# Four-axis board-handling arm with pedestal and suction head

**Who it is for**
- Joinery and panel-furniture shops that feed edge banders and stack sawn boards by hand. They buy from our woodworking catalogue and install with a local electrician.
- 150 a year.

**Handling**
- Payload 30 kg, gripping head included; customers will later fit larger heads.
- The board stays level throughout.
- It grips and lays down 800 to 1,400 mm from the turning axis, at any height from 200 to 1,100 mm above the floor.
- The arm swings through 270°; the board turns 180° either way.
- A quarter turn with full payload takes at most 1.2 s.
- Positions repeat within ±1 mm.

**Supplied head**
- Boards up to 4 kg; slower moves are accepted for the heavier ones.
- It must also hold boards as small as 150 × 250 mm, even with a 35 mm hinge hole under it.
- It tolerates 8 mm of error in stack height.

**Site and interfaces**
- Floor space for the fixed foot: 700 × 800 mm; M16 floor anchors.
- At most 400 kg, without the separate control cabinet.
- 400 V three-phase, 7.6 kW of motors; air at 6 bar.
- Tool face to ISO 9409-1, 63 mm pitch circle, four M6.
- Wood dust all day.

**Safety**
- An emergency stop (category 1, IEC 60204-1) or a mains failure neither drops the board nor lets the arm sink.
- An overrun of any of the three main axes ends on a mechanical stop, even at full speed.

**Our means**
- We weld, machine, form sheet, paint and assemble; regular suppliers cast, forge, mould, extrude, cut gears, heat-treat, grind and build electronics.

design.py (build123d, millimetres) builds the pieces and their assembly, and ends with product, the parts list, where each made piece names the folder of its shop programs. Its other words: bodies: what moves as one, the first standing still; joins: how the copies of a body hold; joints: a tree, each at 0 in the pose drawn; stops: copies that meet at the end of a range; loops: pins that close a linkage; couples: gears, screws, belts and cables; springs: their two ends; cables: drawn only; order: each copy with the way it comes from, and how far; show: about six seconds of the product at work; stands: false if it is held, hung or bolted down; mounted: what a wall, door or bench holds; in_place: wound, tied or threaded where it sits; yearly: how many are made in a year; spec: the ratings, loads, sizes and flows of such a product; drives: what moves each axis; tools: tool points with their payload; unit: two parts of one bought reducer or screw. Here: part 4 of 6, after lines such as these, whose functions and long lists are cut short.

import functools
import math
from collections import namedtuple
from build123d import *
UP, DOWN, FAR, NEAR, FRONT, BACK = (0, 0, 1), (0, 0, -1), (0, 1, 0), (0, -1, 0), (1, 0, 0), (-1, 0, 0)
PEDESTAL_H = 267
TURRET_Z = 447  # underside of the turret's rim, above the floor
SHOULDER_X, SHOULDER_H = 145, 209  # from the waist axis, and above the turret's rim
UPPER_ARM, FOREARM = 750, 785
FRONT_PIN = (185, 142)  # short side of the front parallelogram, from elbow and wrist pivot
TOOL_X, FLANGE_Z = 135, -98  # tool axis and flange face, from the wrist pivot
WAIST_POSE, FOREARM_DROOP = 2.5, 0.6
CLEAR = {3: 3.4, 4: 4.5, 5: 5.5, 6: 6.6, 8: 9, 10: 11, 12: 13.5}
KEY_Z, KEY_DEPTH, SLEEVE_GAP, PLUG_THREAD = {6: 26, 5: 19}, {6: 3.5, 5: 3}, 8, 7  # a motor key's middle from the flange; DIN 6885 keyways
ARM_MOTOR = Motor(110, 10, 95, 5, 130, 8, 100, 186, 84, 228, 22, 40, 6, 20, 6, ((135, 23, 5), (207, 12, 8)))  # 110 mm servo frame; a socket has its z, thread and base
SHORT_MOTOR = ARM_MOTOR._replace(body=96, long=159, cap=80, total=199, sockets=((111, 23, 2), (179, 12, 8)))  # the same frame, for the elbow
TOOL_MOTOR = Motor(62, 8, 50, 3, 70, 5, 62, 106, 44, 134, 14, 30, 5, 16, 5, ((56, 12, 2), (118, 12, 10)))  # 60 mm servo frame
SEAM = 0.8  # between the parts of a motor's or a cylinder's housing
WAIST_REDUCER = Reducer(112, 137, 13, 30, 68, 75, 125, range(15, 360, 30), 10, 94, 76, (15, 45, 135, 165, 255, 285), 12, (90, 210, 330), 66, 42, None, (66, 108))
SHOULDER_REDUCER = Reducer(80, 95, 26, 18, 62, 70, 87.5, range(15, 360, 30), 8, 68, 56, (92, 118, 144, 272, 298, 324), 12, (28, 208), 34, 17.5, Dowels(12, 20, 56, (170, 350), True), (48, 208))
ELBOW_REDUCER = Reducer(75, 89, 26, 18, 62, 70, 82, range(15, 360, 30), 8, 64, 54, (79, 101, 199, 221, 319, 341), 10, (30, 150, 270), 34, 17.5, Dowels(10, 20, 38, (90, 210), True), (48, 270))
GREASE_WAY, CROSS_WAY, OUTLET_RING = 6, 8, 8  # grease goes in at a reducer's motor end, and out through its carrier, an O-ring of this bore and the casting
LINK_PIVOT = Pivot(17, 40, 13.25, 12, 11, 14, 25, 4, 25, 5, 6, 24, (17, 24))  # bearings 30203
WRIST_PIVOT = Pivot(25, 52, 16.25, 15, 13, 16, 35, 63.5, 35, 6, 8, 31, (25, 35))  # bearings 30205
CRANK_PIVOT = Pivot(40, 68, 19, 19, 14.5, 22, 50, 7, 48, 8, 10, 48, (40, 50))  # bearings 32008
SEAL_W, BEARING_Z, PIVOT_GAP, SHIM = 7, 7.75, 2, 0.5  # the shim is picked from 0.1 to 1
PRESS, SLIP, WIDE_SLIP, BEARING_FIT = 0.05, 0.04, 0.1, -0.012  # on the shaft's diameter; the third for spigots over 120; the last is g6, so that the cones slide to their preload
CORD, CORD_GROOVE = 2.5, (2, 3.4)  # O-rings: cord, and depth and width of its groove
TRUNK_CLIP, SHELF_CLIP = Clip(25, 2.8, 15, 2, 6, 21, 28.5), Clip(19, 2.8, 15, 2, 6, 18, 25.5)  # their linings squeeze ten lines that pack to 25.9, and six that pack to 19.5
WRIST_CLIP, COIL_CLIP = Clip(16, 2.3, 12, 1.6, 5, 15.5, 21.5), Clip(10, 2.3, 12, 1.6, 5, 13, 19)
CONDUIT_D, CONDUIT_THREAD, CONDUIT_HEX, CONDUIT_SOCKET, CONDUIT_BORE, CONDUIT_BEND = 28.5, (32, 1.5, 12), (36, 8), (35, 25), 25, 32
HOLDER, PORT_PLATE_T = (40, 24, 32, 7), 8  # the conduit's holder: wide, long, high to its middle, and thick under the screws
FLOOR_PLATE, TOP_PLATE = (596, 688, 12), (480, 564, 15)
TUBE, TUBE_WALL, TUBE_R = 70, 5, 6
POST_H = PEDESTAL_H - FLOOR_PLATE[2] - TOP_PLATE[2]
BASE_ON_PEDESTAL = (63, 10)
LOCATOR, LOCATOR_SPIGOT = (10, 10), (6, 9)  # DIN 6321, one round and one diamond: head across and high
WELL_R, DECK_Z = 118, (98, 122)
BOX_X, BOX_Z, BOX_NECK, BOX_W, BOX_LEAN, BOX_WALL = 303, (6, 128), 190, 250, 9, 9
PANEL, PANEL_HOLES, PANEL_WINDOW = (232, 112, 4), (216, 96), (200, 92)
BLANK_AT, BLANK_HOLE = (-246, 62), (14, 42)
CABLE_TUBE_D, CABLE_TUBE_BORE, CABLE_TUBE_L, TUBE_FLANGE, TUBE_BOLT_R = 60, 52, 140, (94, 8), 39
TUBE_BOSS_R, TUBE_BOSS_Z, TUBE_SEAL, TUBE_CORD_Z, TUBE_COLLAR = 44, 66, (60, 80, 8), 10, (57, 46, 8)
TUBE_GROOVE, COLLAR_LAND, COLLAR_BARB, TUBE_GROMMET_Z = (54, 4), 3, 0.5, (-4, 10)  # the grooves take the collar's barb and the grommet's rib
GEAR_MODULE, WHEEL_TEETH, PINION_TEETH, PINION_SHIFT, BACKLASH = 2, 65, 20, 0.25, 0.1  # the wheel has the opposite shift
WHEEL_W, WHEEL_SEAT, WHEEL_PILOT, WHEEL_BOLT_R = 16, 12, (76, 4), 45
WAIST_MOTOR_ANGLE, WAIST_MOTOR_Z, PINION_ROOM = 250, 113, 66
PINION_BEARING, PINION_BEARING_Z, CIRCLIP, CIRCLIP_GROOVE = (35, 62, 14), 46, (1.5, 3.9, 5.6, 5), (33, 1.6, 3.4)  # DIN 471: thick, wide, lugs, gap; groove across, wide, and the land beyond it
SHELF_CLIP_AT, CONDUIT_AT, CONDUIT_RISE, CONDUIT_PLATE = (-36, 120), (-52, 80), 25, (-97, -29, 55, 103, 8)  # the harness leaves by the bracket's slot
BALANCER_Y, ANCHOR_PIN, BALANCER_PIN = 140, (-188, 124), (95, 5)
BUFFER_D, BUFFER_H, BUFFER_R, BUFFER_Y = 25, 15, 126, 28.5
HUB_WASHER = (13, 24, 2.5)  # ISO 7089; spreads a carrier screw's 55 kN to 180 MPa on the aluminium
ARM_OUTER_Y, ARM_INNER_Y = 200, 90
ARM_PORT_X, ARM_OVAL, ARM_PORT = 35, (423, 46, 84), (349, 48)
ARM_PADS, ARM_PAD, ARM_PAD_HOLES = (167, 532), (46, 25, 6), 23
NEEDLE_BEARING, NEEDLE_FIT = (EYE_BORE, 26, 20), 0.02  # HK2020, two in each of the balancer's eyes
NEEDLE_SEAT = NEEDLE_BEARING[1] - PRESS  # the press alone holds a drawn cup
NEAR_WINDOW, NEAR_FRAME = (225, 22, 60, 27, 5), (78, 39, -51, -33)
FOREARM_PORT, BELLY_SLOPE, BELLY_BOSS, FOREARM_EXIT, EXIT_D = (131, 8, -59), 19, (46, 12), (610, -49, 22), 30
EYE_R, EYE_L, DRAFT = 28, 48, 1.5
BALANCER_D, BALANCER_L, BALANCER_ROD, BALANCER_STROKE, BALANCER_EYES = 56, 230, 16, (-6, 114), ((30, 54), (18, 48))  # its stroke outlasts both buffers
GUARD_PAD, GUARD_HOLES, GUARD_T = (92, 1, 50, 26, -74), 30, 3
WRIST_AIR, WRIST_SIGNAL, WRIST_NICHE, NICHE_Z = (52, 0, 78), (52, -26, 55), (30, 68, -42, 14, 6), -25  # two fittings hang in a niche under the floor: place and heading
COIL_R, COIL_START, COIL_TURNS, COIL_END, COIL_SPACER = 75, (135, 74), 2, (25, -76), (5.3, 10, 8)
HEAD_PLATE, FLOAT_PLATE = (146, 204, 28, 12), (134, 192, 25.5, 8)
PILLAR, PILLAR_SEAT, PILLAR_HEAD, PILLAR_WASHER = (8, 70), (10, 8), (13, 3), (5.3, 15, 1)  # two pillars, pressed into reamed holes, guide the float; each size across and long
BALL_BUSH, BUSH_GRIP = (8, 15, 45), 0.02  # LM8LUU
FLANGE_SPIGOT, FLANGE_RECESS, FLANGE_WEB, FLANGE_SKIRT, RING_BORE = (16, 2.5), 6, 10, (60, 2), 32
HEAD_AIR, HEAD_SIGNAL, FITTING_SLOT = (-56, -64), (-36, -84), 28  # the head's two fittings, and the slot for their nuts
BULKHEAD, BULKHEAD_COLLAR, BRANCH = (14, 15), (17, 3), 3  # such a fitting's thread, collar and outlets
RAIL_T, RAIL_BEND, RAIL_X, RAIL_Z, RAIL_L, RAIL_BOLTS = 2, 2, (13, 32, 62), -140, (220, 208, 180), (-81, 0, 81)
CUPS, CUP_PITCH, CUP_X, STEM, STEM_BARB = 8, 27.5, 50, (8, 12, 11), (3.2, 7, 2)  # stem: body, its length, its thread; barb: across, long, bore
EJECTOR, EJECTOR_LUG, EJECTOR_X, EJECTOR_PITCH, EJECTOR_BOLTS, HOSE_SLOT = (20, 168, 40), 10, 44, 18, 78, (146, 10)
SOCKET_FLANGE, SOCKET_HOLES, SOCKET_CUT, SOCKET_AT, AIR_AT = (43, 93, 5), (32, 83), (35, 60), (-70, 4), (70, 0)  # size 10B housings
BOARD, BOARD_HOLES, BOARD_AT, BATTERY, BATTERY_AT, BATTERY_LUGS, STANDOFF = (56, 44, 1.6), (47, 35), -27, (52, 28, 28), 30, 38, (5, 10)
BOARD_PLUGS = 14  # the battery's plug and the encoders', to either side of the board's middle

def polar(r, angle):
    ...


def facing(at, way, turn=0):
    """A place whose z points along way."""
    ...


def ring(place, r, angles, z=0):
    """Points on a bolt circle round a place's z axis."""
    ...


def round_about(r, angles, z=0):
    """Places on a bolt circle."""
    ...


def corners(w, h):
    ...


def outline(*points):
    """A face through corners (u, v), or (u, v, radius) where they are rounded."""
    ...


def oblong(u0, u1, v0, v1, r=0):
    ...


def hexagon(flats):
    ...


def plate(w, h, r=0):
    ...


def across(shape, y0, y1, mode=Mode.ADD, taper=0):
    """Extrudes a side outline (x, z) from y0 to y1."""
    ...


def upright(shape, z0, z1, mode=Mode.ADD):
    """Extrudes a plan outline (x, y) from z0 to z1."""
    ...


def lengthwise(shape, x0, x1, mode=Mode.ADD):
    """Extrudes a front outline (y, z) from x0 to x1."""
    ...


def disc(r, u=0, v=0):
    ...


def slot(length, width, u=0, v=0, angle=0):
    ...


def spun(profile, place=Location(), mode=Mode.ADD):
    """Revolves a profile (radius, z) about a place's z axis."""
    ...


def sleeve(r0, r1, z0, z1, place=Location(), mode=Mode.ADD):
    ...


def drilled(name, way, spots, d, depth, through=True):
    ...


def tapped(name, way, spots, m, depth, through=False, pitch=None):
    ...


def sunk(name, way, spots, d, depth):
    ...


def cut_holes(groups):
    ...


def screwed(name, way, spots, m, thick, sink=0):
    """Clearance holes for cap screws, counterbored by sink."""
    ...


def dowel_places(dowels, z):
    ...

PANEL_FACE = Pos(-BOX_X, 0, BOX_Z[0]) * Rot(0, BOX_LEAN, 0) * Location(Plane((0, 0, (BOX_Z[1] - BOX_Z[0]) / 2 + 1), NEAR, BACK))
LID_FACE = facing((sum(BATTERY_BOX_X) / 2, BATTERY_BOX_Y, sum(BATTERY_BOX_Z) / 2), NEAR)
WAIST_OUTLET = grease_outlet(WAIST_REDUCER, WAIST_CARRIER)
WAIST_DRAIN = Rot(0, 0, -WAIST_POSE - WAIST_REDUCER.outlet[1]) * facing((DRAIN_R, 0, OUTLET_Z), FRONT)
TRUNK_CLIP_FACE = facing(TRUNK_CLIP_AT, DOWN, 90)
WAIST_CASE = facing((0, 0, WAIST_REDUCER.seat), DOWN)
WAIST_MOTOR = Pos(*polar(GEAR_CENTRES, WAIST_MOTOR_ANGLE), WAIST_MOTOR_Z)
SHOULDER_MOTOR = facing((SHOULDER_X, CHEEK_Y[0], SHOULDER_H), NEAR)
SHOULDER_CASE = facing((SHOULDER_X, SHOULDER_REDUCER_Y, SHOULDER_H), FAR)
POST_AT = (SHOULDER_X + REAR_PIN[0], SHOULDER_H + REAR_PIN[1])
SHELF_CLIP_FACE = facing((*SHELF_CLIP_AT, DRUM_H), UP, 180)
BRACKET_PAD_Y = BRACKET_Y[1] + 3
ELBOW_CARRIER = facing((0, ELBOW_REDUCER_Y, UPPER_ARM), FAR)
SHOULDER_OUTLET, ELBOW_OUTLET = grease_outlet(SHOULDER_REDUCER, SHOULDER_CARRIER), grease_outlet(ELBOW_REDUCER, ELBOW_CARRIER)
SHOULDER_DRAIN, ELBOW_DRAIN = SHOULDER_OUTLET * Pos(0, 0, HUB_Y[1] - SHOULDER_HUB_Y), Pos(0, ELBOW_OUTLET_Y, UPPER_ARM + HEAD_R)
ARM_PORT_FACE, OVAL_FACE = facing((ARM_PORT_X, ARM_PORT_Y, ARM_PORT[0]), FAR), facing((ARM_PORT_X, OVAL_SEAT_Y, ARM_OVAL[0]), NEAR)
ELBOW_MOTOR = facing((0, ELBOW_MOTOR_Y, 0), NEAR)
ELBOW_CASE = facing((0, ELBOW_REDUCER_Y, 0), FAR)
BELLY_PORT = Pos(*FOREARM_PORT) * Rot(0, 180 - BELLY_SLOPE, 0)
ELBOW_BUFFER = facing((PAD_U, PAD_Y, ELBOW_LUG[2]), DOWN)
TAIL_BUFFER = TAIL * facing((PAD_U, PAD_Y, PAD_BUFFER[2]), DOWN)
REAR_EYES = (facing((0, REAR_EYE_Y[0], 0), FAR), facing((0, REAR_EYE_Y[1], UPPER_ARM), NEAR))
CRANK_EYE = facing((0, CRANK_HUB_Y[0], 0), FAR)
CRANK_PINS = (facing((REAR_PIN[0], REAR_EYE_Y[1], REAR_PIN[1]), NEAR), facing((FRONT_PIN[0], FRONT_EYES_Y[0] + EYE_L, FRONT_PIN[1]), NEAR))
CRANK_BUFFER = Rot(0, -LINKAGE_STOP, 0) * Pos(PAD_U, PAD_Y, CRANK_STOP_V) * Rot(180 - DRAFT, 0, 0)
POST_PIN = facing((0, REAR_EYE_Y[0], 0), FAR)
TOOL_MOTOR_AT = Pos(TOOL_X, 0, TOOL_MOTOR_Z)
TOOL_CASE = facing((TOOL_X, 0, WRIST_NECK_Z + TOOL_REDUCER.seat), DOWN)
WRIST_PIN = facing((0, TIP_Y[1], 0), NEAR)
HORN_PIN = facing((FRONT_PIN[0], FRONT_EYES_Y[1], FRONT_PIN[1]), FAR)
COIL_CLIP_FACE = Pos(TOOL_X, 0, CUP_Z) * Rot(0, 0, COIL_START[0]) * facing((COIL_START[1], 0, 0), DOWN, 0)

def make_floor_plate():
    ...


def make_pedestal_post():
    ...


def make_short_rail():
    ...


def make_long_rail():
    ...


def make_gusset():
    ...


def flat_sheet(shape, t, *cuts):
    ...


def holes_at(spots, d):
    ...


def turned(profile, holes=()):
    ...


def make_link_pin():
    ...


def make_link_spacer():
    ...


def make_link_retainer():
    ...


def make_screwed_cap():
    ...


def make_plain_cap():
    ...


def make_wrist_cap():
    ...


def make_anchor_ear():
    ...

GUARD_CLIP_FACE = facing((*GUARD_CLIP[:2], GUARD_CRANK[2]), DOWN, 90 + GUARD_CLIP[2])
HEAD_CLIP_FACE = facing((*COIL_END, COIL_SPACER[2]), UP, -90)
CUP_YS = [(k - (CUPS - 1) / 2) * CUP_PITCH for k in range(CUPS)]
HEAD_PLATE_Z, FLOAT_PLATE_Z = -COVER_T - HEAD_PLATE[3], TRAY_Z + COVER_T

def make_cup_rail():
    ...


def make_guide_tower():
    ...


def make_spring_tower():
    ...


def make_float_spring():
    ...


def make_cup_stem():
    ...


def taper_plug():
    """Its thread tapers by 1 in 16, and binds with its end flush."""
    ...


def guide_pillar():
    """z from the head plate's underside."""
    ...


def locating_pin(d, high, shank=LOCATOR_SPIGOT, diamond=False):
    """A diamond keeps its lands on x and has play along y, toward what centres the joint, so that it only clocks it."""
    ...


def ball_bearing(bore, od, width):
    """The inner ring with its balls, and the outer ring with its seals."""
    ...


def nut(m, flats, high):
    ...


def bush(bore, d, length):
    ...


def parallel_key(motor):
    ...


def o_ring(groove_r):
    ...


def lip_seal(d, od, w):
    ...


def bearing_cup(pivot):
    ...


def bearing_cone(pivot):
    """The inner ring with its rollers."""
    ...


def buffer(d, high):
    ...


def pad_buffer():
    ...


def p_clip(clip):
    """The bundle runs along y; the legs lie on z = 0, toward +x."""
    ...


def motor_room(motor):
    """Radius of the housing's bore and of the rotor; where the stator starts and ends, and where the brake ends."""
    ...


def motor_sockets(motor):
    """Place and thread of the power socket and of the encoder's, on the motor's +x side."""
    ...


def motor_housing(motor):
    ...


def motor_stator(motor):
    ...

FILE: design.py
def motor_rotor(motor):
    _, rotor, start, stator_end, end = motor_room(motor)
    shaft, journal, width = (motor.shaft - SLIP / 2) / 2, motor.shaft / 2 + 1.48, motor.shaft / 2 + 2
    with BuildPart() as spindle:
        spun([(0, -motor.shaft_l), (shaft - 1, -motor.shaft_l), (shaft, 1 - motor.shaft_l), (shaft, -motor.pilot_h), (journal, -motor.pilot_h), (journal, 2.1 + width), (journal + 2, 2.1 + width), (journal + 2, start + 10),
              (rotor, start + 10), (rotor, stator_end - 10), (journal + 2, stator_end - 10), (journal + 2, motor.long - 2.1 - width), (journal, motor.long - 2.1 - width), (journal, motor.long + 1), (4, motor.long + 1), (4, motor.long + 14), (0, motor.long + 14)])
        sleeve(0, 1.3 * rotor, stator_end + 1, stator_end + 4)  # the brake's disc
        lengthwise(slot(motor.key_l, motor.key, 0, -KEY_Z[motor.key], 90), motor.shaft / 2 - KEY_DEPTH[motor.key], motor.shaft, Mode.SUBTRACT)
        cut_holes([tapped("end screw", DOWN, [(0, 0, -motor.shaft_l)], motor.end_screw, 2.5 * motor.end_screw)])
    return spindle.part


def motor_bearing(motor):
    journal = motor.shaft / 2 + 1.5
    return bush(2 * journal, 4 * journal, motor.shaft / 2 + 2)


def motor_bearings(motor):
    return [Pos(0, 0, 2), Pos(0, 0, motor.long - 4 - motor.shaft / 2)]


def motor_brake(motor):
    bore, _, _, start, end = motor_room(motor)
    return turned([(motor.shaft / 2 + 5, start + 4.3), (bore, start + 4.3), (bore, end), (motor.shaft / 2 + 5, end)])


def motor_encoder(motor):
    z = motor.long + 2
    return turned([(4.3, z), (0.3 * motor.cap, z), (0.3 * motor.cap, z + 18), (0, z + 18), (0, z + 13), (4.3, z + 13)])


def key_place(motor):
    return Pos(motor.shaft / 2 - KEY_DEPTH[motor.key], 0, -KEY_Z[motor.key]) * Rot(0, 90, 0)


def plug_outlet(thread):
    """Where the cable leaves an angled plug, along its +x."""
    return thread + 5, 0, PLUG_THREAD + 0.5 * thread


def angled_plug(thread):
    reach, _, high = plug_outlet(thread)
    r = 0.45 * thread
    with BuildPart() as plug:
        spun([(thread / 2, 0), (thread / 2 + 2, 0), (thread / 2 + 2, PLUG_THREAD + 1), (r + 0.5, PLUG_THREAD + 2), (r + 0.5, high + r + 0.5, 2), (0, high + r + 0.5), (0, PLUG_THREAD + 0.5), (thread / 2, PLUG_THREAD + 0.5)])
        spun([(0, 0), (r - 0.6, 0), (r - 0.6, reach - 4), (0.75 * r, reach), (0, reach)], facing((0, 0, high), FRONT))
    return plug.part


# ================================================================ bought: cycloidal reducers, z from the input end; their teeth and lobes aren't drawn
def reducer_room(unit):
    """Radii of the main bearings' two seats, and z at the ends of the first bearing, the discs and the second bearing."""
    width = round(0.16 * unit.end)
    return unit.hub - 3.5, (unit.hub + unit.pilot) / 2 + 1, (2, 2 + width, unit.end - 7 - width, unit.end - 7)


def spigot(r):
    """The radius that slides into a seat of radius r."""
    return r - (WIDE_SLIP if r > 60 else SLIP) / 2


def reducer_case(unit, sink=0):
    _, outer, (_, z1, z2, _) = reducer_room(unit)
    pilot, (deep, wide), cord = spigot(unit.pilot), CORD_GROOVE, unit.seat - 5
    tail = [(unit.pilot, unit.seat + unit.thick), (unit.pilot, unit.end)] if unit.end > unit.seat + unit.thick else []
    return turned([(outer, 0), (pilot - 1, 0), (pilot, 1), (pilot, cord - wide / 2), (pilot - deep, cord - wide / 2), (pilot - deep, cord + wide / 2), (pilot, cord + wide / 2), (pilot, unit.seat),
                   (unit.flange, unit.seat), (unit.flange, unit.seat + unit.thick), *tail, (outer, unit.end), (outer, z2), (unit.hub + 0.5, z2), (unit.hub + 0.5, z1), (outer, z1)],
                  screwed("case screws", UP, ring(Pos(0, 0, unit.seat + unit.thick), unit.ring, unit.bolts), unit.bolt, unit.thick, sink))


def reducer_pillars(unit):
    """What joins the carrier's two flanges through the discs."""
    angles = [a + 180 / len(unit.cranks) for a in unit.cranks] or range(0, 360, 60)
    return [(*polar((0.9 * unit.hub + unit.bore) / 2, a), (0.9 * unit.hub - unit.bore) / 4) for a in angles]


def reducer_gears(unit):
    """Radius of the input's pinion and of the gears on the cranks, and z of both their faces."""
    pinion = unit.bore - 0.5 if unit is WAIST_REDUCER else 0.5 * unit.bore
    return pinion, unit.crank_r - pinion - 0.3, unit.length - 13, unit.length - 5


def carrier_threads(unit):
    return tapped("carrier screws", UP, ring(Pos(0, 0, unit.length), unit.hub_ring, unit.hub_bolts), unit.hub_bolt, 1.8 * unit.hub_bolt + 1)


def reducer_carrier(unit):
    inner, _, (z0, z1, z2, z3) = reducer_room(unit)
    hub, seat, (pinion, gear, g0, g1) = spigot(unit.hub), inner - 0.02, reducer_gears(unit)
    way = CABLE_TUBE_D / 2 + 1 if unit is WAIST_REDUCER else 0
    with BuildPart() as carrier:
        spun([(unit.bore, 0), (hub, 0), (hub, z0 - 0.05), (seat, z0 - 0.05), (seat, z1), (unit.bore, z1)])
        spun([(unit.bore, z2), (seat, z2), (seat, z3 + 0.05), (hub, z3 + 0.05), (hub, unit.length - 1), (hub - 1, unit.length), (way, unit.length), (way, input_end(unit) + 0.1), (pinion + 0.5, input_end(unit) + 0.1),
              (pinion + 0.5, z2 + 0.5), (unit.bore, z2 + 0.5)])
        for u, v, r in reducer_pillars(unit):
            upright(disc(r, u, v), z1, z2)
        for place in round_about(unit.crank_r, unit.cranks):
            spun([(0, 2), (6.05, 2), (6.05, g0 - 0.5), (gear + 0.5, g0 - 0.5), (gear + 0.5, g1 + 0.5), (0, g1 + 0.5)], place, Mode.SUBTRACT)
        if not unit.cranks:
            sleeve(0, FLANGE_SPIGOT[0] / 2, unit.length - FLANGE_SPIGOT[1] - 0.5, unit.length, mode=Mode.SUBTRACT)
        cut_holes([carrier_threads(unit)._replace(through=True)])
        for place in dowel_places(unit.dowels, unit.length) if unit.dowels else ():
            d, deep = (LOCATOR_SPIGOT[0], LOCATOR_SPIGOT[1] + 1) if unit.dowels.diamond else (unit.dowels.d, unit.dowels.long / 2)
            sleeve(0, d / 2, -deep, 0, place, Mode.SUBTRACT)
        if unit.outlet:
            upright(disc(GREASE_WAY / 2, *polar(*unit.outlet)), z2, unit.length, Mode.SUBTRACT)
    return carrier.part


def input_end(unit):
    return reducer_gears(unit)[3] if unit.cranks else reducer_room(unit)[2][2] + 4


def input_flank(unit):
    """The input's outside: journals in the carrier, a collar between them, and the pinion."""
    r, (_, z1, z2, _), tip = unit.bore - 0.03, reducer_room(unit)[2], reducer_gears(unit)[0]
    return [(unit.bore + 1.5, -0.1), (r, -0.1), (r, z1 + 0.1), (unit.bore + 1, z1 + 0.1), (unit.bore + 1, z2 - 0.1), (r, z2 - 0.1), (r, z2 + 0.4), (tip, z2 + 0.4), (tip, input_end(unit))]


def reducer_bearing(unit):
    inner, outer, (z0, z1, _, _) = reducer_room(unit)
    return bush(2 * inner, 2 * outer, z1 - z0)


def reducer_bearings(unit):
    z0, _, z2, _ = reducer_room(unit)[2]
    return [Pos(0, 0, z0), Pos(0, 0, z2)]


def reducer_seal(unit):
    outer = reducer_room(unit)[1]
    return lip_seal(2 * (unit.hub - 0.12 * (outer - unit.hub)), 2 * outer, 6)


def disc_thickness(unit):
    _, z1, z2, _ = reducer_room(unit)[2]
    return (z2 - z1 - 1.5) / 2


def reducer_disc(unit):
    """It orbits on the cranks' eccentrics, or on the input's own."""
    holes = [disc(r + 1, u, v) for u, v, r in reducer_pillars(unit)] + holes_at([polar(unit.crank_r, a) for a in unit.cranks], 20.1)
    return flat_sheet(disc(unit.hub - 0.2), disc_thickness(unit), disc(unit.bore + (1.5 if unit.cranks else 1.05)), *holes)


def reducer_discs(unit):
    z1 = reducer_room(unit)[2][1]
    return [Pos(0, 0, z1 + 0.5), Pos(0, 0, z1 + 1 + disc_thickness(unit))]


def reducer_crank(unit):
    (_, z1, z2, _), (_, gear, g0, g1) = reducer_room(unit)[2], reducer_gears(unit)
    return turned([(0, 2.1), (6, 2.1), (6, z1 + 0.2), (10, z1 + 0.2), (10, z2 - 0.2), (6, z2 - 0.2), (6, g0), (gear, g0), (gear, g1), (0, g1)])


def reducer_input(unit, motor, gap):
    """The input gear, whose sleeve takes the motor's shaft and key; gap lies between the motor's face and the reducer."""
    r, mouth, shaft = unit.bore + 1.5, SLEEVE_GAP - gap, motor.shaft / 2
    with BuildPart() as gear:
        spun([(shaft + 0.5, mouth), (r, mouth), *input_flank(unit), (0, input_end(unit)), (0, motor.shaft_l - gap + 1), (shaft, motor.shaft_l - gap + 1), (shaft, mouth + 0.5)])
        lengthwise(oblong(-motor.key / 2, motor.key / 2, mouth, motor.shaft_l - gap), 0, shaft + motor.key / 2 - 0.2, Mode.SUBTRACT)
    return gear.part


WAIST_SLEEVE_THREADS = tapped("centre gear screws", DOWN, ring(Pos(0, 0, -WHEEL_SEAT), WHEEL_BOLT_R, range(0, 360, 60)), 6, WHEEL_SEAT - 2, True)


def waist_sleeve():
    """The hollow input gear of the waist's reducer, with a flange for the centre gear."""
    unit, bore, pilot = WAIST_REDUCER, CABLE_TUBE_D / 2 + 1, (WHEEL_PILOT[0] - SLIP) / 2
    return turned([(bore, -WHEEL_SEAT - WHEEL_PILOT[1]), (pilot, -WHEEL_SEAT - WHEEL_PILOT[1]), (pilot, -WHEEL_SEAT), (WHEEL_BOLT_R + 7, -WHEEL_SEAT), (WHEEL_BOLT_R + 7, -2), (unit.bore + 1.5, -2),
                   *input_flank(unit), (bore, input_end(unit))], [WAIST_SLEEVE_THREADS])


# ================================================================ bought: balancer, connectors, battery and vacuum parts
BALANCER_LINE = Vector(SHOULDER_X + BALANCER_PIN[0] - ANCHOR_PIN[0], 0, SHOULDER_H + BALANCER_PIN[1] - ANCHOR_PIN[1])
PISTON = (22, 16)  # radius and length


def balancer_cylinder():
    """A nitrogen spring; z runs from the pin in the arm's foot toward the anchor."""
    (eye, wide), r, gland = BALANCER_EYES[0], BALANCER_D / 2, BALANCER_L - 24
    with BuildPart() as cylinder:
        across(disc(eye), -wide / 2, wide / 2)
        spun([(0, 0), (r - 6, 0), (r - 6, eye + 2), (r, eye + 12), (r, BALANCER_L - 1.5), (r - 1.5, BALANCER_L), (0, BALANCER_L)])
        spun([(0, gland - PISTON[1] - BALANCER_STROKE[1] + BALANCER_STROKE[0]), (PISTON[0], gland - PISTON[1] - BALANCER_STROKE[1] + BALANCER_STROKE[0]), (PISTON[0], gland), (BALANCER_ROD / 2 + 0.03, gland),
              (BALANCER_ROD / 2 + 0.03, BALANCER_L), (0, BALANCER_L)], mode=Mode.SUBTRACT)
        sleeve(r - SEAM, r, BALANCER_L - 10, BALANCER_L - 10 + SEAM, mode=Mode.SUBTRACT)  # the gland's seam
        across(disc(NEEDLE_SEAT / 2), -wide / 2, wide / 2, Mode.SUBTRACT)
    return cylinder.part


def balancer_rod():
    (eye, wide), far, back = BALANCER_EYES[1], BALANCER_LINE.length, BALANCER_L - 24 + BALANCER_STROKE[0]
    with BuildPart() as rod:
        spun([(0, back - PISTON[1]), (PISTON[0] - 0.03, back - PISTON[1]), (PISTON[0] - 0.03, back), (BALANCER_ROD / 2, back), (BALANCER_ROD / 2, far), (0, far)])
        across(disc(eye, 0, far), -wide / 2, wide / 2)
        across(disc(NEEDLE_SEAT / 2, 0, far), -wide / 2, wide / 2, Mode.SUBTRACT)
    return rod.part


SOCKET_BACK = -PANEL[2] - 14


def panel_socket():
    (w, h, t), (u, v) = SOCKET_FLANGE, SOCKET_CUT
    with BuildPart() as socket:
        add(flat_sheet(plate(w, h, 4), t, *holes_at(corners(*SOCKET_HOLES), CLEAR[4])))
        upright(plate(w, 72, 5), t, 29)
        upright(plate(u, 64, 3), 14, 29, Mode.SUBTRACT)
        upright(plate(u - 1, v - 1, 2), SOCKET_BACK, 0)  # the insert, with its crimp contacts
        for k, x in corners(2, w + 2):  # locking levers
            lengthwise(outline((k * 14, 10), (k * 26, 10), (k * 44, 32, 2), (k * 38, 38, 2), (k * 20, 20)), x - 1, x + 1)
    return socket.part


def air_union():
    with BuildPart() as union:
        upright(hexagon(17), 0, 5)
        spun([(3.05, 12), (5.5, 12), (5.5, 0), (7, 0), (7, -15), (5.5, -15), (5.5, -18), (3.05, -18), (3.05, -5), (2, -5), (2, -1), (3.05, -1)])
        upright(disc(3.05), 0, 12, Mode.SUBTRACT)
    return union.part


STUD_THREAD = tapped("screw", UP, [(0, 0, STANDOFF[1])], 3, 6)


def weld_stud():
    return turned([(0, 0), (STANDOFF[0] / 2, 0), (STANDOFF[0] / 2, STANDOFF[1]), (0, STANDOFF[1])], [STUD_THREAD])


def battery_pack():
    with BuildPart() as pack:
        add(flat_sheet(slot(BATTERY_LUGS + 9, 10, angle=90), 2, *holes_at([(0, -BATTERY_LUGS / 2), (0, BATTERY_LUGS / 2)], CLEAR[3])))
        lengthwise(oblong(-BATTERY[1] / 2, BATTERY[1] / 2, 0, BATTERY[2], 6), -BATTERY[0] / 2, BATTERY[0] / 2)
    return pack.part


def oval_plug():
    with BuildPart() as plug:
        upright(slot(BLANK_HOLE[1] + 4, BLANK_HOLE[0] + 4, angle=90), 0, 3)
        fillet(plug.faces().sort_by(Axis.Z)[-1].edges(), 1.5)
        upright(slot(BLANK_HOLE[1], BLANK_HOLE[0], angle=90), -BOX_WALL, 0)
        extrude(Plane.XY.offset(-BOX_WALL) * slot(BLANK_HOLE[1] + 1.6, BLANK_HOLE[0] + 1.6, angle=90), 3, dir=DOWN, taper=25)  # barb
    return plug.part


# Lines by their place in a tight bundle, and their diameter: the ten of the waist, which the turret's grommet spreads, and the last six of these, which go up the arm
TRUNK = ((0.6, -8.4, 9), (-6.8, -7.3, 6), (7.9, -3.1, 9), (9, 4.3, 6), (-8.5, 0, 9), (-0.4, -1, 6), (-5.7, 7.5, 7), (0.3, 9.9, 6), (2.4, 4.3, 6), (5.7, 8.8, 5))
TUBE_CABLES = [(1.5 * u, 1.5 * v, d) for u, v, d in TRUNK]
BUNDLE = ((-3.3, -4.1, 9), (4.1, -5.3, 6), (-5, 3.7, 7), (0.8, 6.7, 6), (6.7, 0.1, 6), (1.3, 1.2, 5))
WRIST_BUNDLE = ((-4, 0, 7), (1.4, 4.4, 6), (1.4, -4.4, 6), (5.2, 0, 5))  # the last four go on to the wrist
WINDOW_CABLES, COIL_LINES = ((-8, 0, 9), (10, 0, 6)), (2.5, -3)  # to the elbow's motor; the heights of hose and lead in the coil
GROMMET_LIP = 3


def grommet(port, cables):
    """Sits in a port's wall by its groove; each cable has a hole that grips it."""
    (w, h, r), half = port.size, port.groove / 2
    with BuildPart() as block:
        upright(plate(w, h, r), -half, half)
        for z in (-half - GROMMET_LIP, half):
            upright(plate(w + 2 * GROMMET_LIP, h + 2 * GROMMET_LIP, r + GROMMET_LIP), z, z + GROMMET_LIP)
        fillet(block.edges().group_by(Axis.Z)[0] + block.edges().group_by(Axis.Z)[-1], 2)
        for u, v, d in cables:
            upright(disc(d / 2, u, v), -half - GROMMET_LIP, half + GROMMET_LIP, Mode.SUBTRACT)
    return block.part


def tube_grommet():
    r, rib, (z0, z1), half = CABLE_TUBE_BORE / 2, TUBE_GROOVE[0] / 2, TUBE_GROMMET_Z, TUBE_GROOVE[1] / 2
    return turned([(0, z0), (r - 1, z0), (r, z0 + 1), (r, -half), (rib - 0.2, half), (r, half), (r, z1), (0, z1)], [drilled("cables", UP, [(u, v, z1)], d, z1 - z0) for u, v, d in TUBE_CABLES])


def conduit_socket(elbow):
    """Where a fitting's socket begins; its z is the conduit's way out."""
    return facing((CONDUIT_BEND, 0, CONDUIT_HEX[1] + CONDUIT_BEND), FRONT) if elbow else Pos(0, 0, CONDUIT_HEX[1])


def conduit_fitting(elbow):
    (m, _, long), (flats, high), (d, deep), bore = CONDUIT_THREAD, CONDUIT_HEX, CONDUIT_SOCKET, CONDUIT_BORE / 2
    with BuildPart() as fitting:
        add(flat_sheet(hexagon(flats), high, disc(bore)))
        sleeve(bore, m / 2, -long, 0)
        if elbow:
            revolve(Plane.XY.offset(high) * (disc(m / 2) - disc(bore)), Axis((CONDUIT_BEND, 0, high), FAR), 90)
        spun([(bore, 0), (d / 2, 0), (d / 2, deep, 1), (CONDUIT_D / 2 + 0.1, deep), (CONDUIT_D / 2 + 0.1, 3), (bore, 3)], conduit_socket(elbow))
    return fitting.part


def conduit_holder():
    """The conduit runs along y; ribs in the bore hold it by its corrugations."""
    wide, long, high, base = HOLDER
    top = high + wide / 2
    with BuildPart() as holder:
        across(outline((-wide / 2, 0), (wide / 2, 0), (wide / 2, top, wide / 2), (-wide / 2, top, wide / 2)), -long / 2, long / 2)
        across(disc(CONDUIT_D / 2, 0, high), -long / 2, long / 2, Mode.SUBTRACT)
        cut_holes(screwed("screws", UP, [(k * ARM_PAD_HOLES / 2, 0, top) for k in (-1, 1)], 6, top, top - base))
    return holder.part


UNION_INLET = (plug_outlet(12)[0], 0, plug_outlet(12)[2] + BULKHEAD_COLLAR[1])


def bulkhead_union(branches):
    """A swivelling elbow on one side of a wall; on the other one hose of 6, or a branch of 4 for each ejector."""
    (d, long), (flats, collar), (reach, _, high) = BULKHEAD, BULKHEAD_COLLAR, UNION_INLET
    with BuildPart() as union:
        upright(hexagon(flats), 0, collar)
        spun([(0, -long), (d / 2, -long), (d / 2, 0), (6, 0), (6, high + 7, 2), (0, high + 7)])
        sleeve(0, 5.5, 0, reach, facing((0, 0, high), FRONT))
        sleeve(0, 2, -6, high + 3, mode=Mode.SUBTRACT)
        sleeve(0, 1.5, 0, reach, facing((0, 0, high), FRONT), Mode.SUBTRACT)
        cut_holes([sunk("inlet", FRONT, [UNION_INLET], 6.1, 12), sunk("outlets", DOWN, [(x, 0, -long) for x in branches], 4.1 if len(branches) > 1 else 6.1, 10)])
    return union.part


def head_socket():
    (d, long), (flats, collar) = BULKHEAD, BULKHEAD_COLLAR
    with BuildPart() as socket:
        upright(hexagon(flats), 0, collar)
        spun([(0, -long), (d / 2, -long), (d / 2, 0), (6, 0), (6, collar + PLUG_THREAD), (0, collar + PLUG_THREAD)])
    return socket.part


EJECTOR_PORTS = [(k - (CUPS - 1) / 2) * EJECTOR_PITCH for k in range(CUPS)]
EJECTOR_INLETS = (60, 30)  # air and signals


def ejector():
    """Supply valve, ejector, blow-off valve, filter and vacuum switch of one row of cups"""
    w, long, high = EJECTOR
    with BuildPart() as unit:
        upright(plate(w, long, 2), 0, EJECTOR_LUG)
        upright(plate(w, 2 * EJECTOR_BOLTS - 12, 2), EJECTOR_LUG, high)
        cut_holes([drilled("screws", UP, [(0, k * EJECTOR_BOLTS, EJECTOR_LUG) for k in (-1, 1)], CLEAR[4], EJECTOR_LUG), sunk("cup hoses", DOWN, [(0, y, 0) for y in EJECTOR_PORTS], 4.1, 12),
                   sunk("air and signal", UP, [(0, y, high) for y in EJECTOR_INLETS], 4.1, 12)])
    return unit.part


def cup_fitting():
    with BuildPart() as fitting:
        upright(hexagon(8), -3, 0)
        spun([(0, -6.5), (2, -6.5), (2, -6.15), (2.57, -4.75), (2, -4.75), (2, 0), (2.5, 0), (2.5, 4), (2, 4.5), (0, 4.5)])
        upright(disc(1), -7, 5, Mode.SUBTRACT)
    return fitting.part


def suction_cup():
    return turned([(2, -3), (3.6, -3), (3.6, -5.8), (5.9, -8.1), (7.5, -10.6), (7.5, -11), (4.95, -9.2), (2, -9.2), (2, -6.15), (2.57, -4.75), (2, -4.75)])


# ================================================================ where everything stands
FLIP = Rot(180, 0, 0)
BASE = Rot(0, 0, WAIST_POSE) * Pos(0, 0, PEDESTAL_H)
STAND = Rot(0, 0, WAIST_POSE) * Pos(-BASE_ON_PEDESTAL[0], -BASE_ON_PEDESTAL[1], 0)
TURRET = Pos(0, 0, TURRET_Z)
ARM = TURRET * Pos(SHOULDER_X, 0, SHOULDER_H)
CRANK = ARM * Pos(0, 0, UPPER_ARM)
FORE = CRANK * Rot(0, FOREARM_DROOP, 0)
WRIST = Pos((FORE * Pos(FOREARM, 0, 0)).position)
POST = TURRET * Pos(POST_AT[0], 0, POST_AT[1])
FRONT_LINK = CRANK * Pos(FRONT_PIN[0], 0, FRONT_PIN[1]) * Rot(0, FOREARM_DROOP, 0)
HEAD = WRIST * Pos(TOOL_X, 0, FLANGE_Z)
PANEL_AT, LID_AT = BASE * PANEL_FACE, BASE * LID_FACE
LID_INSIDE = LID_AT * Pos(0, 0, -STANDOFF[1])
ANCHOR = TURRET * Pos(ANCHOR_PIN[0], 0, ANCHOR_PIN[1])
FOOT_PIN = ARM * Pos(BALANCER_PIN[0], 0, BALANCER_PIN[1])
BALANCER = FOOT_PIN * Pos(0, BALANCER_Y, 0) * Location(Plane((0, 0, 0), Vector(FAR).cross(-BALANCER_LINE), -BALANCER_LINE))
WHEEL = TURRET * Rot(0, 0, WAIST_MOTOR_ANGLE + 180 / WHEEL_TEETH)
WHEEL_Z = WAIST_REDUCER.seat + WHEEL_SEAT
J1, J2, J3, J4 = TURRET * WAIST_CASE, TURRET * SHOULDER_CASE, FORE * ELBOW_CASE, WRIST * TOOL_CASE  # the reducers
J3_OUT = ARM * ELBOW_CARRIER
ARM_MOTORS, M3, M4 = (TURRET * WAIST_MOTOR, TURRET * SHOULDER_MOTOR * Rot(0, 0, 180)), FORE * ELBOW_MOTOR, WRIST * TOOL_MOTOR_AT
ARM_ROTORS = (ARM_MOTORS[0] * Rot(0, 0, WAIST_MOTOR_ANGLE + 180), ARM_MOTORS[1])
PLUG_TURNS = ((-65, -50), (-90, -55), (-90, -55), (-90, -115))
POWER_PLUGS, ENCODER_PLUGS = ([motor * motor_sockets(kind)[k][0] * Rot(0, 0, turns[k]) for motor, kind, turns in zip((*ARM_MOTORS, M3, M4), (ARM_MOTOR, ARM_MOTOR, SHORT_MOTOR, TOOL_MOTOR), PLUG_TURNS)] for k in (0, 1))
LINK_PINS = (POST * POST_PIN, CRANK * CRANK_PINS[0], CRANK * CRANK_PINS[1], WRIST * HORN_PIN)
CRANK_AXLE, WRIST_AXLE = CRANK * CRANK_EYE, WRIST * WRIST_PIN
SCREWED_CAPS = [POST * eye * Pos(0, 0, EYE_L) for eye in REAR_EYES]
POST_TOP = FLOOR_PLATE[2] + POST_H
RAIL_LEVELS = (FLOOR_PLATE[2] + TUBE / 2, POST_TOP - TUBE / 2)
HEAD_SIDES = (HEAD, HEAD * Rot(0, 0, 180))
STEMS = [half * Pos(CUP_X, y, RAIL_Z - RAIL_T) for half in HEAD_SIDES for y in CUP_YS]
EJECTORS = [HEAD * Pos(k * EJECTOR_X, 0, FLOAT_PLATE_Z + FLOAT_PLATE[3]) for k in (-1, 1)]
HEAD_FITTINGS = [HEAD * Pos(*at) for at in (HEAD_AIR, HEAD_SIGNAL)]
WRIST_FITTINGS = [WRIST * Pos(x, y, NICHE_Z) * Rot(0, 0, turn) * FLIP for x, y, turn in (WRIST_AIR, WRIST_SIGNAL)]
COIL_PLUGS = [at[1] * Pos(0, 0, BULKHEAD_COLLAR[1]) for at in (HEAD_FITTINGS, WRIST_FITTINGS)]
COIL_CLIPS = (WRIST * COIL_CLIP_FACE, HEAD * HEAD_CLIP_FACE)
PORT_PLATE = TURRET * facing((0, BRACKET_PAD_Y + PORT_PLATE_T, 0), NEAR)

CONDUIT_ELBOWS = (TURRET * facing((CONDUIT_AT[0], BRACKET_PAD_Y + PORT_PLATE_T, CONDUIT_AT[1]), FAR, -CONDUIT_RISE), ARM * ARM_PORT_FACE * Rot(0, 0, 90))
CONDUIT_ENDS = (ARM * OVAL_FACE * Pos(0, 0, PORT_PLATE_T), FORE * BELLY_PORT)
CONDUIT_HOLDER = ARM * facing((ARM_PORT_X, ARM_OUTER_Y + ARM_PAD[2], ARM_PADS[0]), FAR)
GUARD = WRIST * facing((0, GUARD_PAD[4], 0), NEAR)
CLIPS = (BASE * TRUNK_CLIP_FACE, GUARD * GUARD_CLIP_FACE, TURRET * SHELF_CLIP_FACE)
PAD_BUFFERS = (FORE * ELBOW_BUFFER, CRANK * CRANK_BUFFER, FORE * TAIL_BUFFER)
OUTLETS = (BASE * WAIST_OUTLET, ARM * SHOULDER_OUTLET, ARM * ELBOW_OUTLET)
DRAINS = (BASE * WAIST_DRAIN, ARM * SHOULDER_DRAIN, ARM * ELBOW_DRAIN)
BALANCER_BEARINGS = [at * facing((0, BALANCER_Y + k * (wide / 2 - 1), 0), (0, -k, 0)) for at, (_, wide) in zip((FOOT_PIN, ANCHOR), BALANCER_EYES) for k in (-1, 1)]


def bearing_pair(place, pivot):
    return [place * Pos(0, 0, BEARING_Z + pivot.width) * FLIP, place * Pos(0, 0, BEARING_Z + pivot.width + pivot.span)]


def case_screws(place, unit, sink=0):
    return [place * at for at in round_about(unit.ring, unit.bolts, unit.seat + unit.thick - sink)]


def carrier_screws(place, unit, grip):
    return [place * at for at in round_about(unit.hub_ring, unit.hub_bolts, unit.length + grip)]


def dowels_in(place, unit):
    return [place * at for at in dowel_places(unit.dowels, unit.length - unit.dowels.long / 2)]


def diamonds_in(place, unit):
    """Places of a carrier's diamond dowels, each relieved toward the pilot."""
    return [place * at * Rot(0, 0, angle + 90) for at, angle in zip(dowel_places(unit.dowels, unit.length), unit.dowels.angles)]


def motor_screws(place, motor):
    return [place * at for at in round_about(motor.circle / 2, range(45, 360, 90), motor.thick)]


# ================================================================ cables
def spot(place, at=(0, 0, 0)):
    return [round(v, 3) for v in (place * Pos(*at)).position]


def heading(place, way):
    return [round(v, 5) for v in (Vector(spot(place, tuple(100 * v for v in way))) - Vector(spot(place))).normalized()]


def point(body, place, at, way):
    return [body, spot(place, at), heading(place, way)]


def into(body, plug, thread):
    return point(body, plug, plug_outlet(thread), BACK)


def strand(trunk, u, v):
    """One cable of a bundle: it lies u and v off the bundle's middle."""
    aside, last, points = Vector(FRONT), Vector(UP), []
    for body, at, way in trunk:
        aside, last = aside - (last + Vector(way)) * (aside.dot(Vector(way)) / (1 + last.dot(Vector(way)))), Vector(way)
        points.append([body, [round(c, 3) for c in Vector(at) + aside * u + last.cross(aside) * v], way])
    return points


def course(body, place, *rows):
    return [point(body, place, at, way) for at, way in rows]


def through_port(port, u=0, v=0):
    return [point(port.body, port.place, (u, v, k * (port.groove / 2 + GROMMET_LIP)), UP) for k in (-1, 1)]


def through_clip(body, place, clip, way=-1):
    return [point(body, place, (0, k * way * clip.wide / 2, clip.bore / 2 + clip.wall), (0, way, 0)) for k in (-1, 1)]


def through_fitting(body, place, elbow, way=1):
    """From a conduit fitting's thread out to the floor and the mouth of its socket, or the other way."""
    stations = [(place, -CONDUIT_THREAD[2]), *[(place, CONDUIT_HEX[1])] * elbow, *[(place * conduit_socket(elbow), z) for z in (3, CONDUIT_SOCKET[1])]]
    return [point(body, at, (0, 0, z), (0, 0, way)) for at, z in stations[::way]]


def round_hole(d):
    return d, d, d / 2


# Every opening that the harness passes has a grommet that grips it or a conduit's fitting; each joint has a free length between two such
Port = namedtuple("Port", "body place size groove")
WINDOW = Port("forearm", FORE * facing((NEAR_WINDOW[0], sum(NEAR_FRAME[2:]) / 2, NEAR_WINDOW[1]), NEAR), NEAR_WINDOW[2:], NEAR_FRAME[3] - NEAR_FRAME[2])
FLANK = Port("forearm", FORE * facing(FOREARM_EXIT, NEAR), round_hole(EXIT_D), 9)

# Waist: from its clip the harness lies loose once round the inside of the base, and rises freely through the tube to the turret's grommet: 0.91 m twist by 176 degrees a metre
WAIST_TRUNK = [*through_clip("frame", CLIPS[0], TRUNK_CLIP), *course(
    "frame", BASE, ((-42, -52, 46), (0.5, -0.8, -0.3)), ((50, -112, 23), (0.96, 0.25, 0)), ((126, 0, 22), FAR), ((44, 118, 22), (-0.95, 0.3, 0)), ((-52, 92, 22), (-0.5, -0.85, 0)),
    ((-32, 22, 28), (0.65, -0.65, 0.4)), ((0, 0, DECK_Z[0] - TUBE_FLANGE[1] - TUBE_COLLAR[2]), UP)), *[point("turret", TURRET, (0, 0, TUBE_BOSS_Z + z), UP) for z in TUBE_GROMMET_Z]]
# Shoulder: 0.35 m of conduit bends outside the arm's far face, 80 beyond the rear link, to a holder on the arm; its least radius is 95
SHOULDER_RUN = [*through_fitting("turret", CONDUIT_ELBOWS[0], True), *[point("upper arm", CONDUIT_HOLDER, (0, k * HOLDER[1] / 2, HOLDER[2]), NEAR) for k in (1, -1)],
                *through_fitting("upper arm", CONDUIT_ELBOWS[1], True, -1)]
# Elbow: 0.6 m of conduit stands out on the near side, and comes up under the forearm's root; its least radius is 65
ELBOW_RUN = [*through_fitting("upper arm", CONDUIT_ENDS[0], False), point("upper arm", ARM, (78, -94, 388), (0.66, -0.73, -0.19)), point("forearm", FORE, (222, -70, -252), (-0.05, 0.64, 0.77)),
             *through_fitting("forearm", CONDUIT_ENDS[1], False, -1)]
ARM_TRUNK = [*course("turret", TURRET, ((0, 0, TUBE_BOSS_Z + TUBE_GROMMET_Z[1]), UP), ((-12, 46, 112), (-0.3, 0.95, 0))), *through_clip("turret", CLIPS[2], SHELF_CLIP), *SHOULDER_RUN, *ELBOW_RUN]
# Wrist pivot: a bow of 0.25 m beside the forearm, to the clip behind the guard
WRIST_TRUNK = [*through_port(FLANK), *course("forearm", FORE, ((621, -106, 26), (0.5, -0.8, 0.1)), ((664, -130, 31), (1, -0.05, 0.1))), point("wrist", WRIST, (-44, -97, 25), (0.82, 0.53, -0.2)),
               *through_clip("wrist", CLIPS[1], WRIST_CLIP), point("wrist", WRIST, (48, -62, -2), (0.65, 0.76, 0))]
# Tool: hose and lead are bonded into one springy coil of 1.2 m and 2.6 turns, clipped at both ends. A turn of the tool either way changes its radius to 54 or 122, so it never grips the neck
COIL_ENDS = [through_clip("wrist", COIL_CLIPS[0], COIL_CLIP, 1), through_clip("tool", COIL_CLIPS[1], COIL_CLIP)]
COIL_SWEEP, COIL_STEPS = 360 * COIL_TURNS + COIL_START[0] - math.degrees(math.atan2(COIL_END[1], COIL_END[0])), 10
COIL_TOP, COIL_DROP = COIL_ENDS[0][0][1][2] - HEAD.position.Z, COIL_ENDS[0][0][1][2] - COIL_ENDS[1][0][1][2]
COIL = [*COIL_ENDS[0], *[point("wrist", HEAD * Rot(0, 0, COIL_START[0] - COIL_SWEEP * k / COIL_STEPS), (COIL_R, 0, COIL_TOP - COIL_DROP * k / COIL_STEPS), NEAR) for k in range(1, COIL_STEPS)], *COIL_ENDS[1]]
# Under the head plate: the air hoses, then the leads, each to its ejector, clear of the towers and of the key for the head's screws
HEAD_WAYS = (((((-58, -38, -32), FAR), ((-54, 32, -32), FAR)), (((-51, -38, -31), FAR), ((-22, 0, -29), FRONT), ((44, 32, -32), FAR))),
             ((((-40, -58, -37), FAR), ((-42, 6, -37), FAR)), (((-6, -88, -32), FRONT), ((44, -56, -32), FAR), ((48, 4, -37), FAR))))


def laid(port, trunk, bundle):
    """Where the cables of a bundle lie in a port."""
    nearest = lambda points: min(((port.place.inverse() * Pos(*at)).position for _, at, _ in points), key=lambda at: at.length)
    return [(*tuple(nearest(strand(trunk, u, v)))[:2], d) for u, v, d in bundle]


def through_base(socket, k):
    """From a socket in the panel to the k-th hole of the turret's grommet."""
    tight, spread = (strand(WAIST_TRUNK[::-1], *lines[k][:2])[::-1] for lines in (TRUNK, TUBE_CABLES))
    return [point("frame", PANEL_AT, socket, DOWN), *tight[:-2], *spread[-2:]]


def up_the_arm(socket, k):
    return through_base(socket, len(TUBE_CABLES) - len(BUNDLE) + k) + strand(ARM_TRUNK, *BUNDLE[k][:2])[1:]


def to_the_wrist(socket, k):
    u, v, _ = WRIST_BUNDLE[k]
    return [*up_the_arm(socket, len(BUNDLE) - len(WRIST_BUNDLE) + k), *course("forearm", FORE, ((214, 34 + u, 22 + v), FRONT), ((556, 10 + u, FOREARM_EXIT[2] + v), FRONT)), *strand(WRIST_TRUNK, u, v)]


def in_the_coil(k):
    return [[body, [x, y, round(z + COIL_LINES[k], 3)], way] for body, (x, y, z), way in COIL]


def to_an_ejector(k, n):
    """The air hose, or the lead, from its fitting in the head's cover to the n-th ejector."""
    return [point("tool", HEAD_FITTINGS[k], ((2 * n - 1) * BRANCH, 0, 1 - BULKHEAD[1]), DOWN), *course("tool", HEAD, *HEAD_WAYS[k][n]), point("suction plate", EJECTORS[n], (0, EJECTOR_INLETS[k], EJECTOR[2] - 1), DOWN)]


def wire(d, finish, *points):
    return {"d": d, "finish": finish, "through": [p for part in points for p in (part if isinstance(part[0], list) else [part])]}


def harness():
    power, signal, air = "black rubber", "dark grey plastic", "#3c4650 plastic"
    in_union, in_wrist = Vector(UNION_INLET) - (2, 0, 0), (0, 0, 1 - BULKHEAD[1])
    at_power, at_signal = (lambda u, v, at=at: (at + u, v, SOCKET_BACK) for at in SOCKET_AT)
    turret, fore, wrist = (lambda at, way, body=body, place=place: point(body, place, at, way) for body, place in (("turret", TURRET), ("forearm", FORE), ("wrist", WRIST)))
    return [
        wire(9, power, through_base(at_power(7, -18), 0), turret((30, -15, 135), (0.5, -0.15, 0.85)), into("turret", POWER_PLUGS[0], 23)),
        wire(6, signal, through_base(at_signal(8, -20), 1), turret((12, -12, 140), (0.3, 0, 1)), turret((32, -34, 245), (0, -0.3, 1)), into("turret", ENCODER_PLUGS[0], 12)),
        wire(9, power, through_base(at_power(-7, -18), 2), turret((38, -32, 128), (0.45, -0.7, 0.55)), into("turret", POWER_PLUGS[1], 23)),
        wire(6, signal, through_base(at_signal(-8, -20), 3), turret((36, -26, 112), (0.55, -0.8, 0.3)), turret((78, -160, 166), (0.1, -0.95, 0.3)), into("turret", ENCODER_PLUGS[1], 12)),
        wire(9, power, up_the_arm(at_power(7, 0), 0), fore((161, 14, 10), (0.96, 0.1, 0.26)), through_port(WINDOW, WINDOW_CABLES[0][0]), fore((178, -93, 18), BACK), fore((108, -46, 1), BACK), into("forearm", POWER_PLUGS[2], 23)),
        wire(6, signal, up_the_arm(at_signal(8, 0), 1), fore((185, 5, 4), (1, -0.05, -0.1)), through_port(WINDOW, WINDOW_CABLES[1][0]), fore((192, -98, 24), (-1, -0.1, 0)), fore((78, -122, 29), (-0.55, -0.8, -0.15)), into("forearm", ENCODER_PLUGS[2], 12)),
        wire(7, power, to_the_wrist(at_power(-7, 0), 0), wrist((84, -46, -6), FRONT), wrist((148, -47, -3), FRONT), wrist((174, -28, -3), (0.3, 0.95, 0)), into("wrist", POWER_PLUGS[3], 12)),
        wire(6, signal, to_the_wrist(at_signal(-8, 0), 1), wrist((84, -46, 4), FRONT), wrist((142, -46, 6), FRONT), wrist((180, -26, 44), (0.1, 0.35, 0.93)), into("wrist", ENCODER_PLUGS[3], 12)),
        wire(6, air, to_the_wrist((*AIR_AT, -15), 2), wrist((60, -40, 14), (0.1, 0.8, 0.6)), wrist((55, -14, 20), (-0.2, 0.9, -0.4)), point("wrist", WRIST_FITTINGS[0], in_wrist, UP)),
        wire(5, signal, to_the_wrist(at_signal(0, 18), 3), wrist((52, -45, 9), (0, 0.85, 0.5)), point("wrist", WRIST_FITTINGS[1], in_wrist, UP)),
        wire(6, air, point("wrist", WRIST_FITTINGS[0], in_union, FRONT), in_the_coil(0), point("tool", HEAD_FITTINGS[0], in_union, BACK)),
        wire(5, signal, point("wrist", COIL_PLUGS[1], plug_outlet(12), FRONT), wrist((69, 18, -44), (0.1, 1, 0)), in_the_coil(1), into("tool", COIL_PLUGS[0], 12)),
        *[wire(4, finish, to_an_ejector(k, n)) for n in range(len(EJECTORS)) for k, finish in enumerate((air, signal))],
        *[wire(4, power, point("suction plate", unit, (0, port, 1), DOWN), point("suction plate", HEAD, (side * CUP_X, y, RAIL_Z - RAIL_T + STEM[2] + 3), DOWN))
          for unit, side in zip(EJECTORS, (-1, 1)) for port, y in zip(EJECTOR_PORTS, CUP_YS)],
        *[wire(1.5, finish, point("frame", LID_INSIDE, (BATTERY_AT - 18, v, -BATTERY[2]), DOWN), point("frame", LID_INSIDE, (0, v, -42), BACK), point("frame", LID_INSIDE, (BOARD_AT + BOARD_PLUGS, v, -BOARD[2]), UP))
          for v, finish in ((-1.25, "red plastic"), (1.25, "black plastic"))],
        wire(4, signal, point("frame", LID_INSIDE, (BOARD_AT - BOARD_PLUGS, 0, -BOARD[2]), DOWN), course("frame", BASE, ((-48, -130, 62), (-0.2, 0.95, 0.2)), ((-84, -78, 72), (-0.7, 0.7, 0)), ((-140, -48, 74), BACK)), point("frame", PANEL_AT, at_signal(9, 20), UP)),
        wire(CONDUIT_D, "black plastic", SHOULDER_RUN[2:-2]), wire(CONDUIT_D, "black plastic", ELBOW_RUN[1:-1]),
    ]


# ================================================================ words for the product's lists
def lot(name, last=1, first=1):
    return [f"{name}-{k}" for k in range(first, last + 1)]


def one(*names):
    return [f"{name}-1" for name in names]


def nth(name, k, each=1):
    """The copies that belong to the k-th of several like joints."""
    return lot(name, k * each, (k - 1) * each + 1)


def made(name, material, finish, **more):
    return {name: {"folder": name.lower().replace(" ", "_"), "material": material, "finish": finish, **more}}


def bought(name, sold_as, material, finish, grams, **more):
    return {name: {"bought": sold_as, "material": material, "finish": finish, "grams": grams, **more}}


def thread(male, d, pitch, start, end):
    return {"male": male, "d": d, "pitch": pitch, "from": [round(v, 3) for v in start], "to": [round(v, 3) for v in end]}


def threads(holes):
    return [thread(False, holes.d, holes.pitch, at, Vector(at) - Vector(holes.way) * holes.depth) for at in holes.spots]


def motor_pieces(name, motor, sold_as, grams):
    sockets = [thread(True, d, 1, place.position, (place * Pos(0, 0, PLUG_THREAD)).position) for place, d in motor_sockets(motor)]
    end = threads(tapped("", DOWN, [(0, 0, -motor.shaft_l)], motor.end_screw, 2.5 * motor.end_screw))
    parts = (("housing", "aluminium", "#303032 paint", {"threads": sockets}), ("stator", "electrical steel and copper", "copper", {}), ("rotor", "steel and magnets", "ground steel", {"threads": end}),
             ("bearing", "bearing steel", "ground steel", {}), ("brake", "steel and copper", "blackened steel", {}), ("encoder", "FR4 and glass", "green plastic", {}))
    return {k: v for (part, material, finish, more), g in zip(parts, grams) for k, v in bought(f"{name} {part}", sold_as, material, finish, g, **more).items()}


def reducer_pieces(name, unit, sold_as, grams):
    parts = (("case", "blackened steel", {}), ("carrier", "blackened steel", {"threads": threads(carrier_threads(unit))}), ("bearing", "ground steel", {}), ("disc", "ground steel", {}),
             ("input", "ground steel", {"threads": threads(WAIST_SLEEVE_THREADS)} if unit is WAIST_REDUCER else {}), ("crank", "ground steel", {}))
    return {**{k: v for (part, finish, more), g in zip(parts, grams) for k, v in bought(f"{name} {part}", sold_as, "hardened steel", finish, g, **more).items()},
            **bought(f"{name} seal", sold_as, "rubber FKM", "black rubber", round(0.4 * unit.hub)), **bought(f"{name} O-ring", sold_as, "rubber NBR", "black rubber", round(0.04 * unit.pilot, 1))}


def case_side(name):
    return one(f"{name} case", f"{name} seal", f"{name} O-ring") + lot(f"{name} bearing", 2)


def carrier_side(name, unit):
    return one(f"{name} carrier") + lot(f"{name} disc", 2) + lot(f"{name} crank", len(unit.cranks))


def whole_reducer(name, unit):
    return case_side(name) + carrier_side(name, unit) + one(f"{name} input")


def still_side(name, k=1):
    return [f"{name} {part}-{k}" for part in ("housing", "stator", "brake", "encoder")] + nth(f"{name} bearing", k, 2)


def put(copies, way, travel, **more):
    return {"put": [copies] if isinstance(copies, str) else copies, "from": list(way), "travel": travel, **more}


def group(name, first, *steps):
    return {"group": name, "steps": [{"put": [first] if isinstance(first, str) else first}, *steps]}


def eye_steps(kind, k, way, travel=30):
    """Both cups are pressed into an eye on the bench, and the seal shuts the first cone in; way is the side from which the pin will come."""
    other, (first, second) = tuple(-v for v in way), (2 * k - 1, 2 * k)
    return [put(f"{kind} bearing cup-{second}", other, travel), put([f"{kind} bearing cup-{first}", f"{kind} bearing cone-{first}"], way, travel), put(f"{kind} seal-{k}", way, 15)]


def pin_steps(k, way):
    return [put(f"Link pin-{k}", way, 20), put(nth("Pin screw", k, 6), tuple(-v for v in way), 45)]


def pivot_stack(kind, k):
    """What goes onto a pin once the eye is on it: spacer, shim, second cone, retainer and screw."""
    held = one("Horn clamp", "Horn screw") if (kind, k) == ("Link", 4) else [f"{kind} retainer-{k}", f"{kind} retainer screw-{k}"]
    return [f"Link spacer-{k}" if kind == "Link" else "Crank spacer-1" if kind == "Crank" else "Wrist spacer-1", f"{kind} shim-{k}", f"{kind} bearing cone-{2 * k}", *held]


def retainer_steps(kind, k, way):
    return [put(copy, way, travel) for copy, travel in zip(pivot_stack(kind, k), (110, 40, 35, 20, 45))]


def pin_side(kind, k):
    return pivot_stack(kind, k) + [f"{kind} bearing cone-{2 * k - 1}"] + ([f"Link pin-{k}"] + nth("Pin screw", k, 6) if kind == "Link" else [])


def eye_side(kind, k):
    return [f"{kind} seal-{k}"] + nth(f"{kind} bearing cup", k, 2)


def hinge(name, on, moves, place, axis, **more):
    return {"name": name, "type": "hinge", "on": on, "moves": moves, "at": spot(place), "axis": list(axis), **more}


if __name__ == "__main__":
    gusset, stem, tower, spring, plug_12, cone, cup = make_gusset(), make_cup_stem(), make_guide_tower(), make_float_spring(), angled_plug(12), cup_fitting(), suction_cup()
    post, short_rail, long_rail, ear, link_pin, rail = make_pedestal_post(), make_short_rail(), make_long_rail(), make_anchor_ear(), make_link_pin(), make_cup_rail()
    link_retainer, screwed_cap, plain_cap, wrist_cap, spring_tower = make_link_retainer(), make_screwed_cap(), make_plain_cap(), make_wrist_cap(), make_spring_tower()
    link_cup, link_cone, link_seal = bearing_cup(LINK_PIVOT), bearing_cone(LINK_PIVOT), lip_seal(LINK_PIVOT.journal, LINK_PIVOT.od, SEAL_W)
    axle_cup, axle_cone, crank_cup, crank_cone = (part(pivot) for pivot in (WRIST_PIVOT, CRANK_PIVOT) for part in (bearing_cup, bearing_cone))
    conduit_elbow, conduit_end, coil_clip, (pinion_inner, pinion_outer) = conduit_fitting(True), conduit_fitting(False), p_clip(COIL_CLIP), ball_bearing(*PINION_BEARING)
    housing, stator, rotor, bearing, brake, encoder = (part(ARM_MOTOR) for part in (motor_housing, motor_stator, motor_rotor, motor_bearing, motor_brake, motor_encoder))
    key, plug_23, socket, stop_buffer, standoff = parallel_key(ARM_MOTOR), angled_plug(23), panel_socket(), buffer(BUFFER_D, BUFFER_H), weld_stud()
    pillar, pillar_washer, stem_nut, vacuum_unit, coil_plug = guide_pillar(), bush(*PILLAR_WASHER), nut(6, 10, 5.2), ejector(), angled_plug(12)
    motor_ring, grease_plug, hub_washer, link_shim = o_ring(ARM_MOTOR.pilot / 2), taper_plug(), bush(*HUB_WASHER), bush(*LINK_PIVOT.shim, SHIM)
    outlet_ring, elbow_buffer, ball_bush, lock_nut = o_ring(OUTLET_RING / 2), pad_buffer(), bush(BALL_BUSH[0] + SLIP, *BALL_BUSH[1:]), nut(14, 21, 7)
    needle_bearing, link_spacer = bush(NEEDLE_BEARING[0] + NEEDLE_FIT, *NEEDLE_BEARING[1:]), make_link_spacer()
    shoulder_dowel, elbow_dowel = (locating_pin(pins.d, pins.long / 2, diamond=True) for pins in (SHOULDER_REDUCER.dowels, ELBOW_REDUCER.dowels))

    assembly = Compound(children=[
        # pedestal
        STAND * make_floor_plate(),  # Floor plate-1
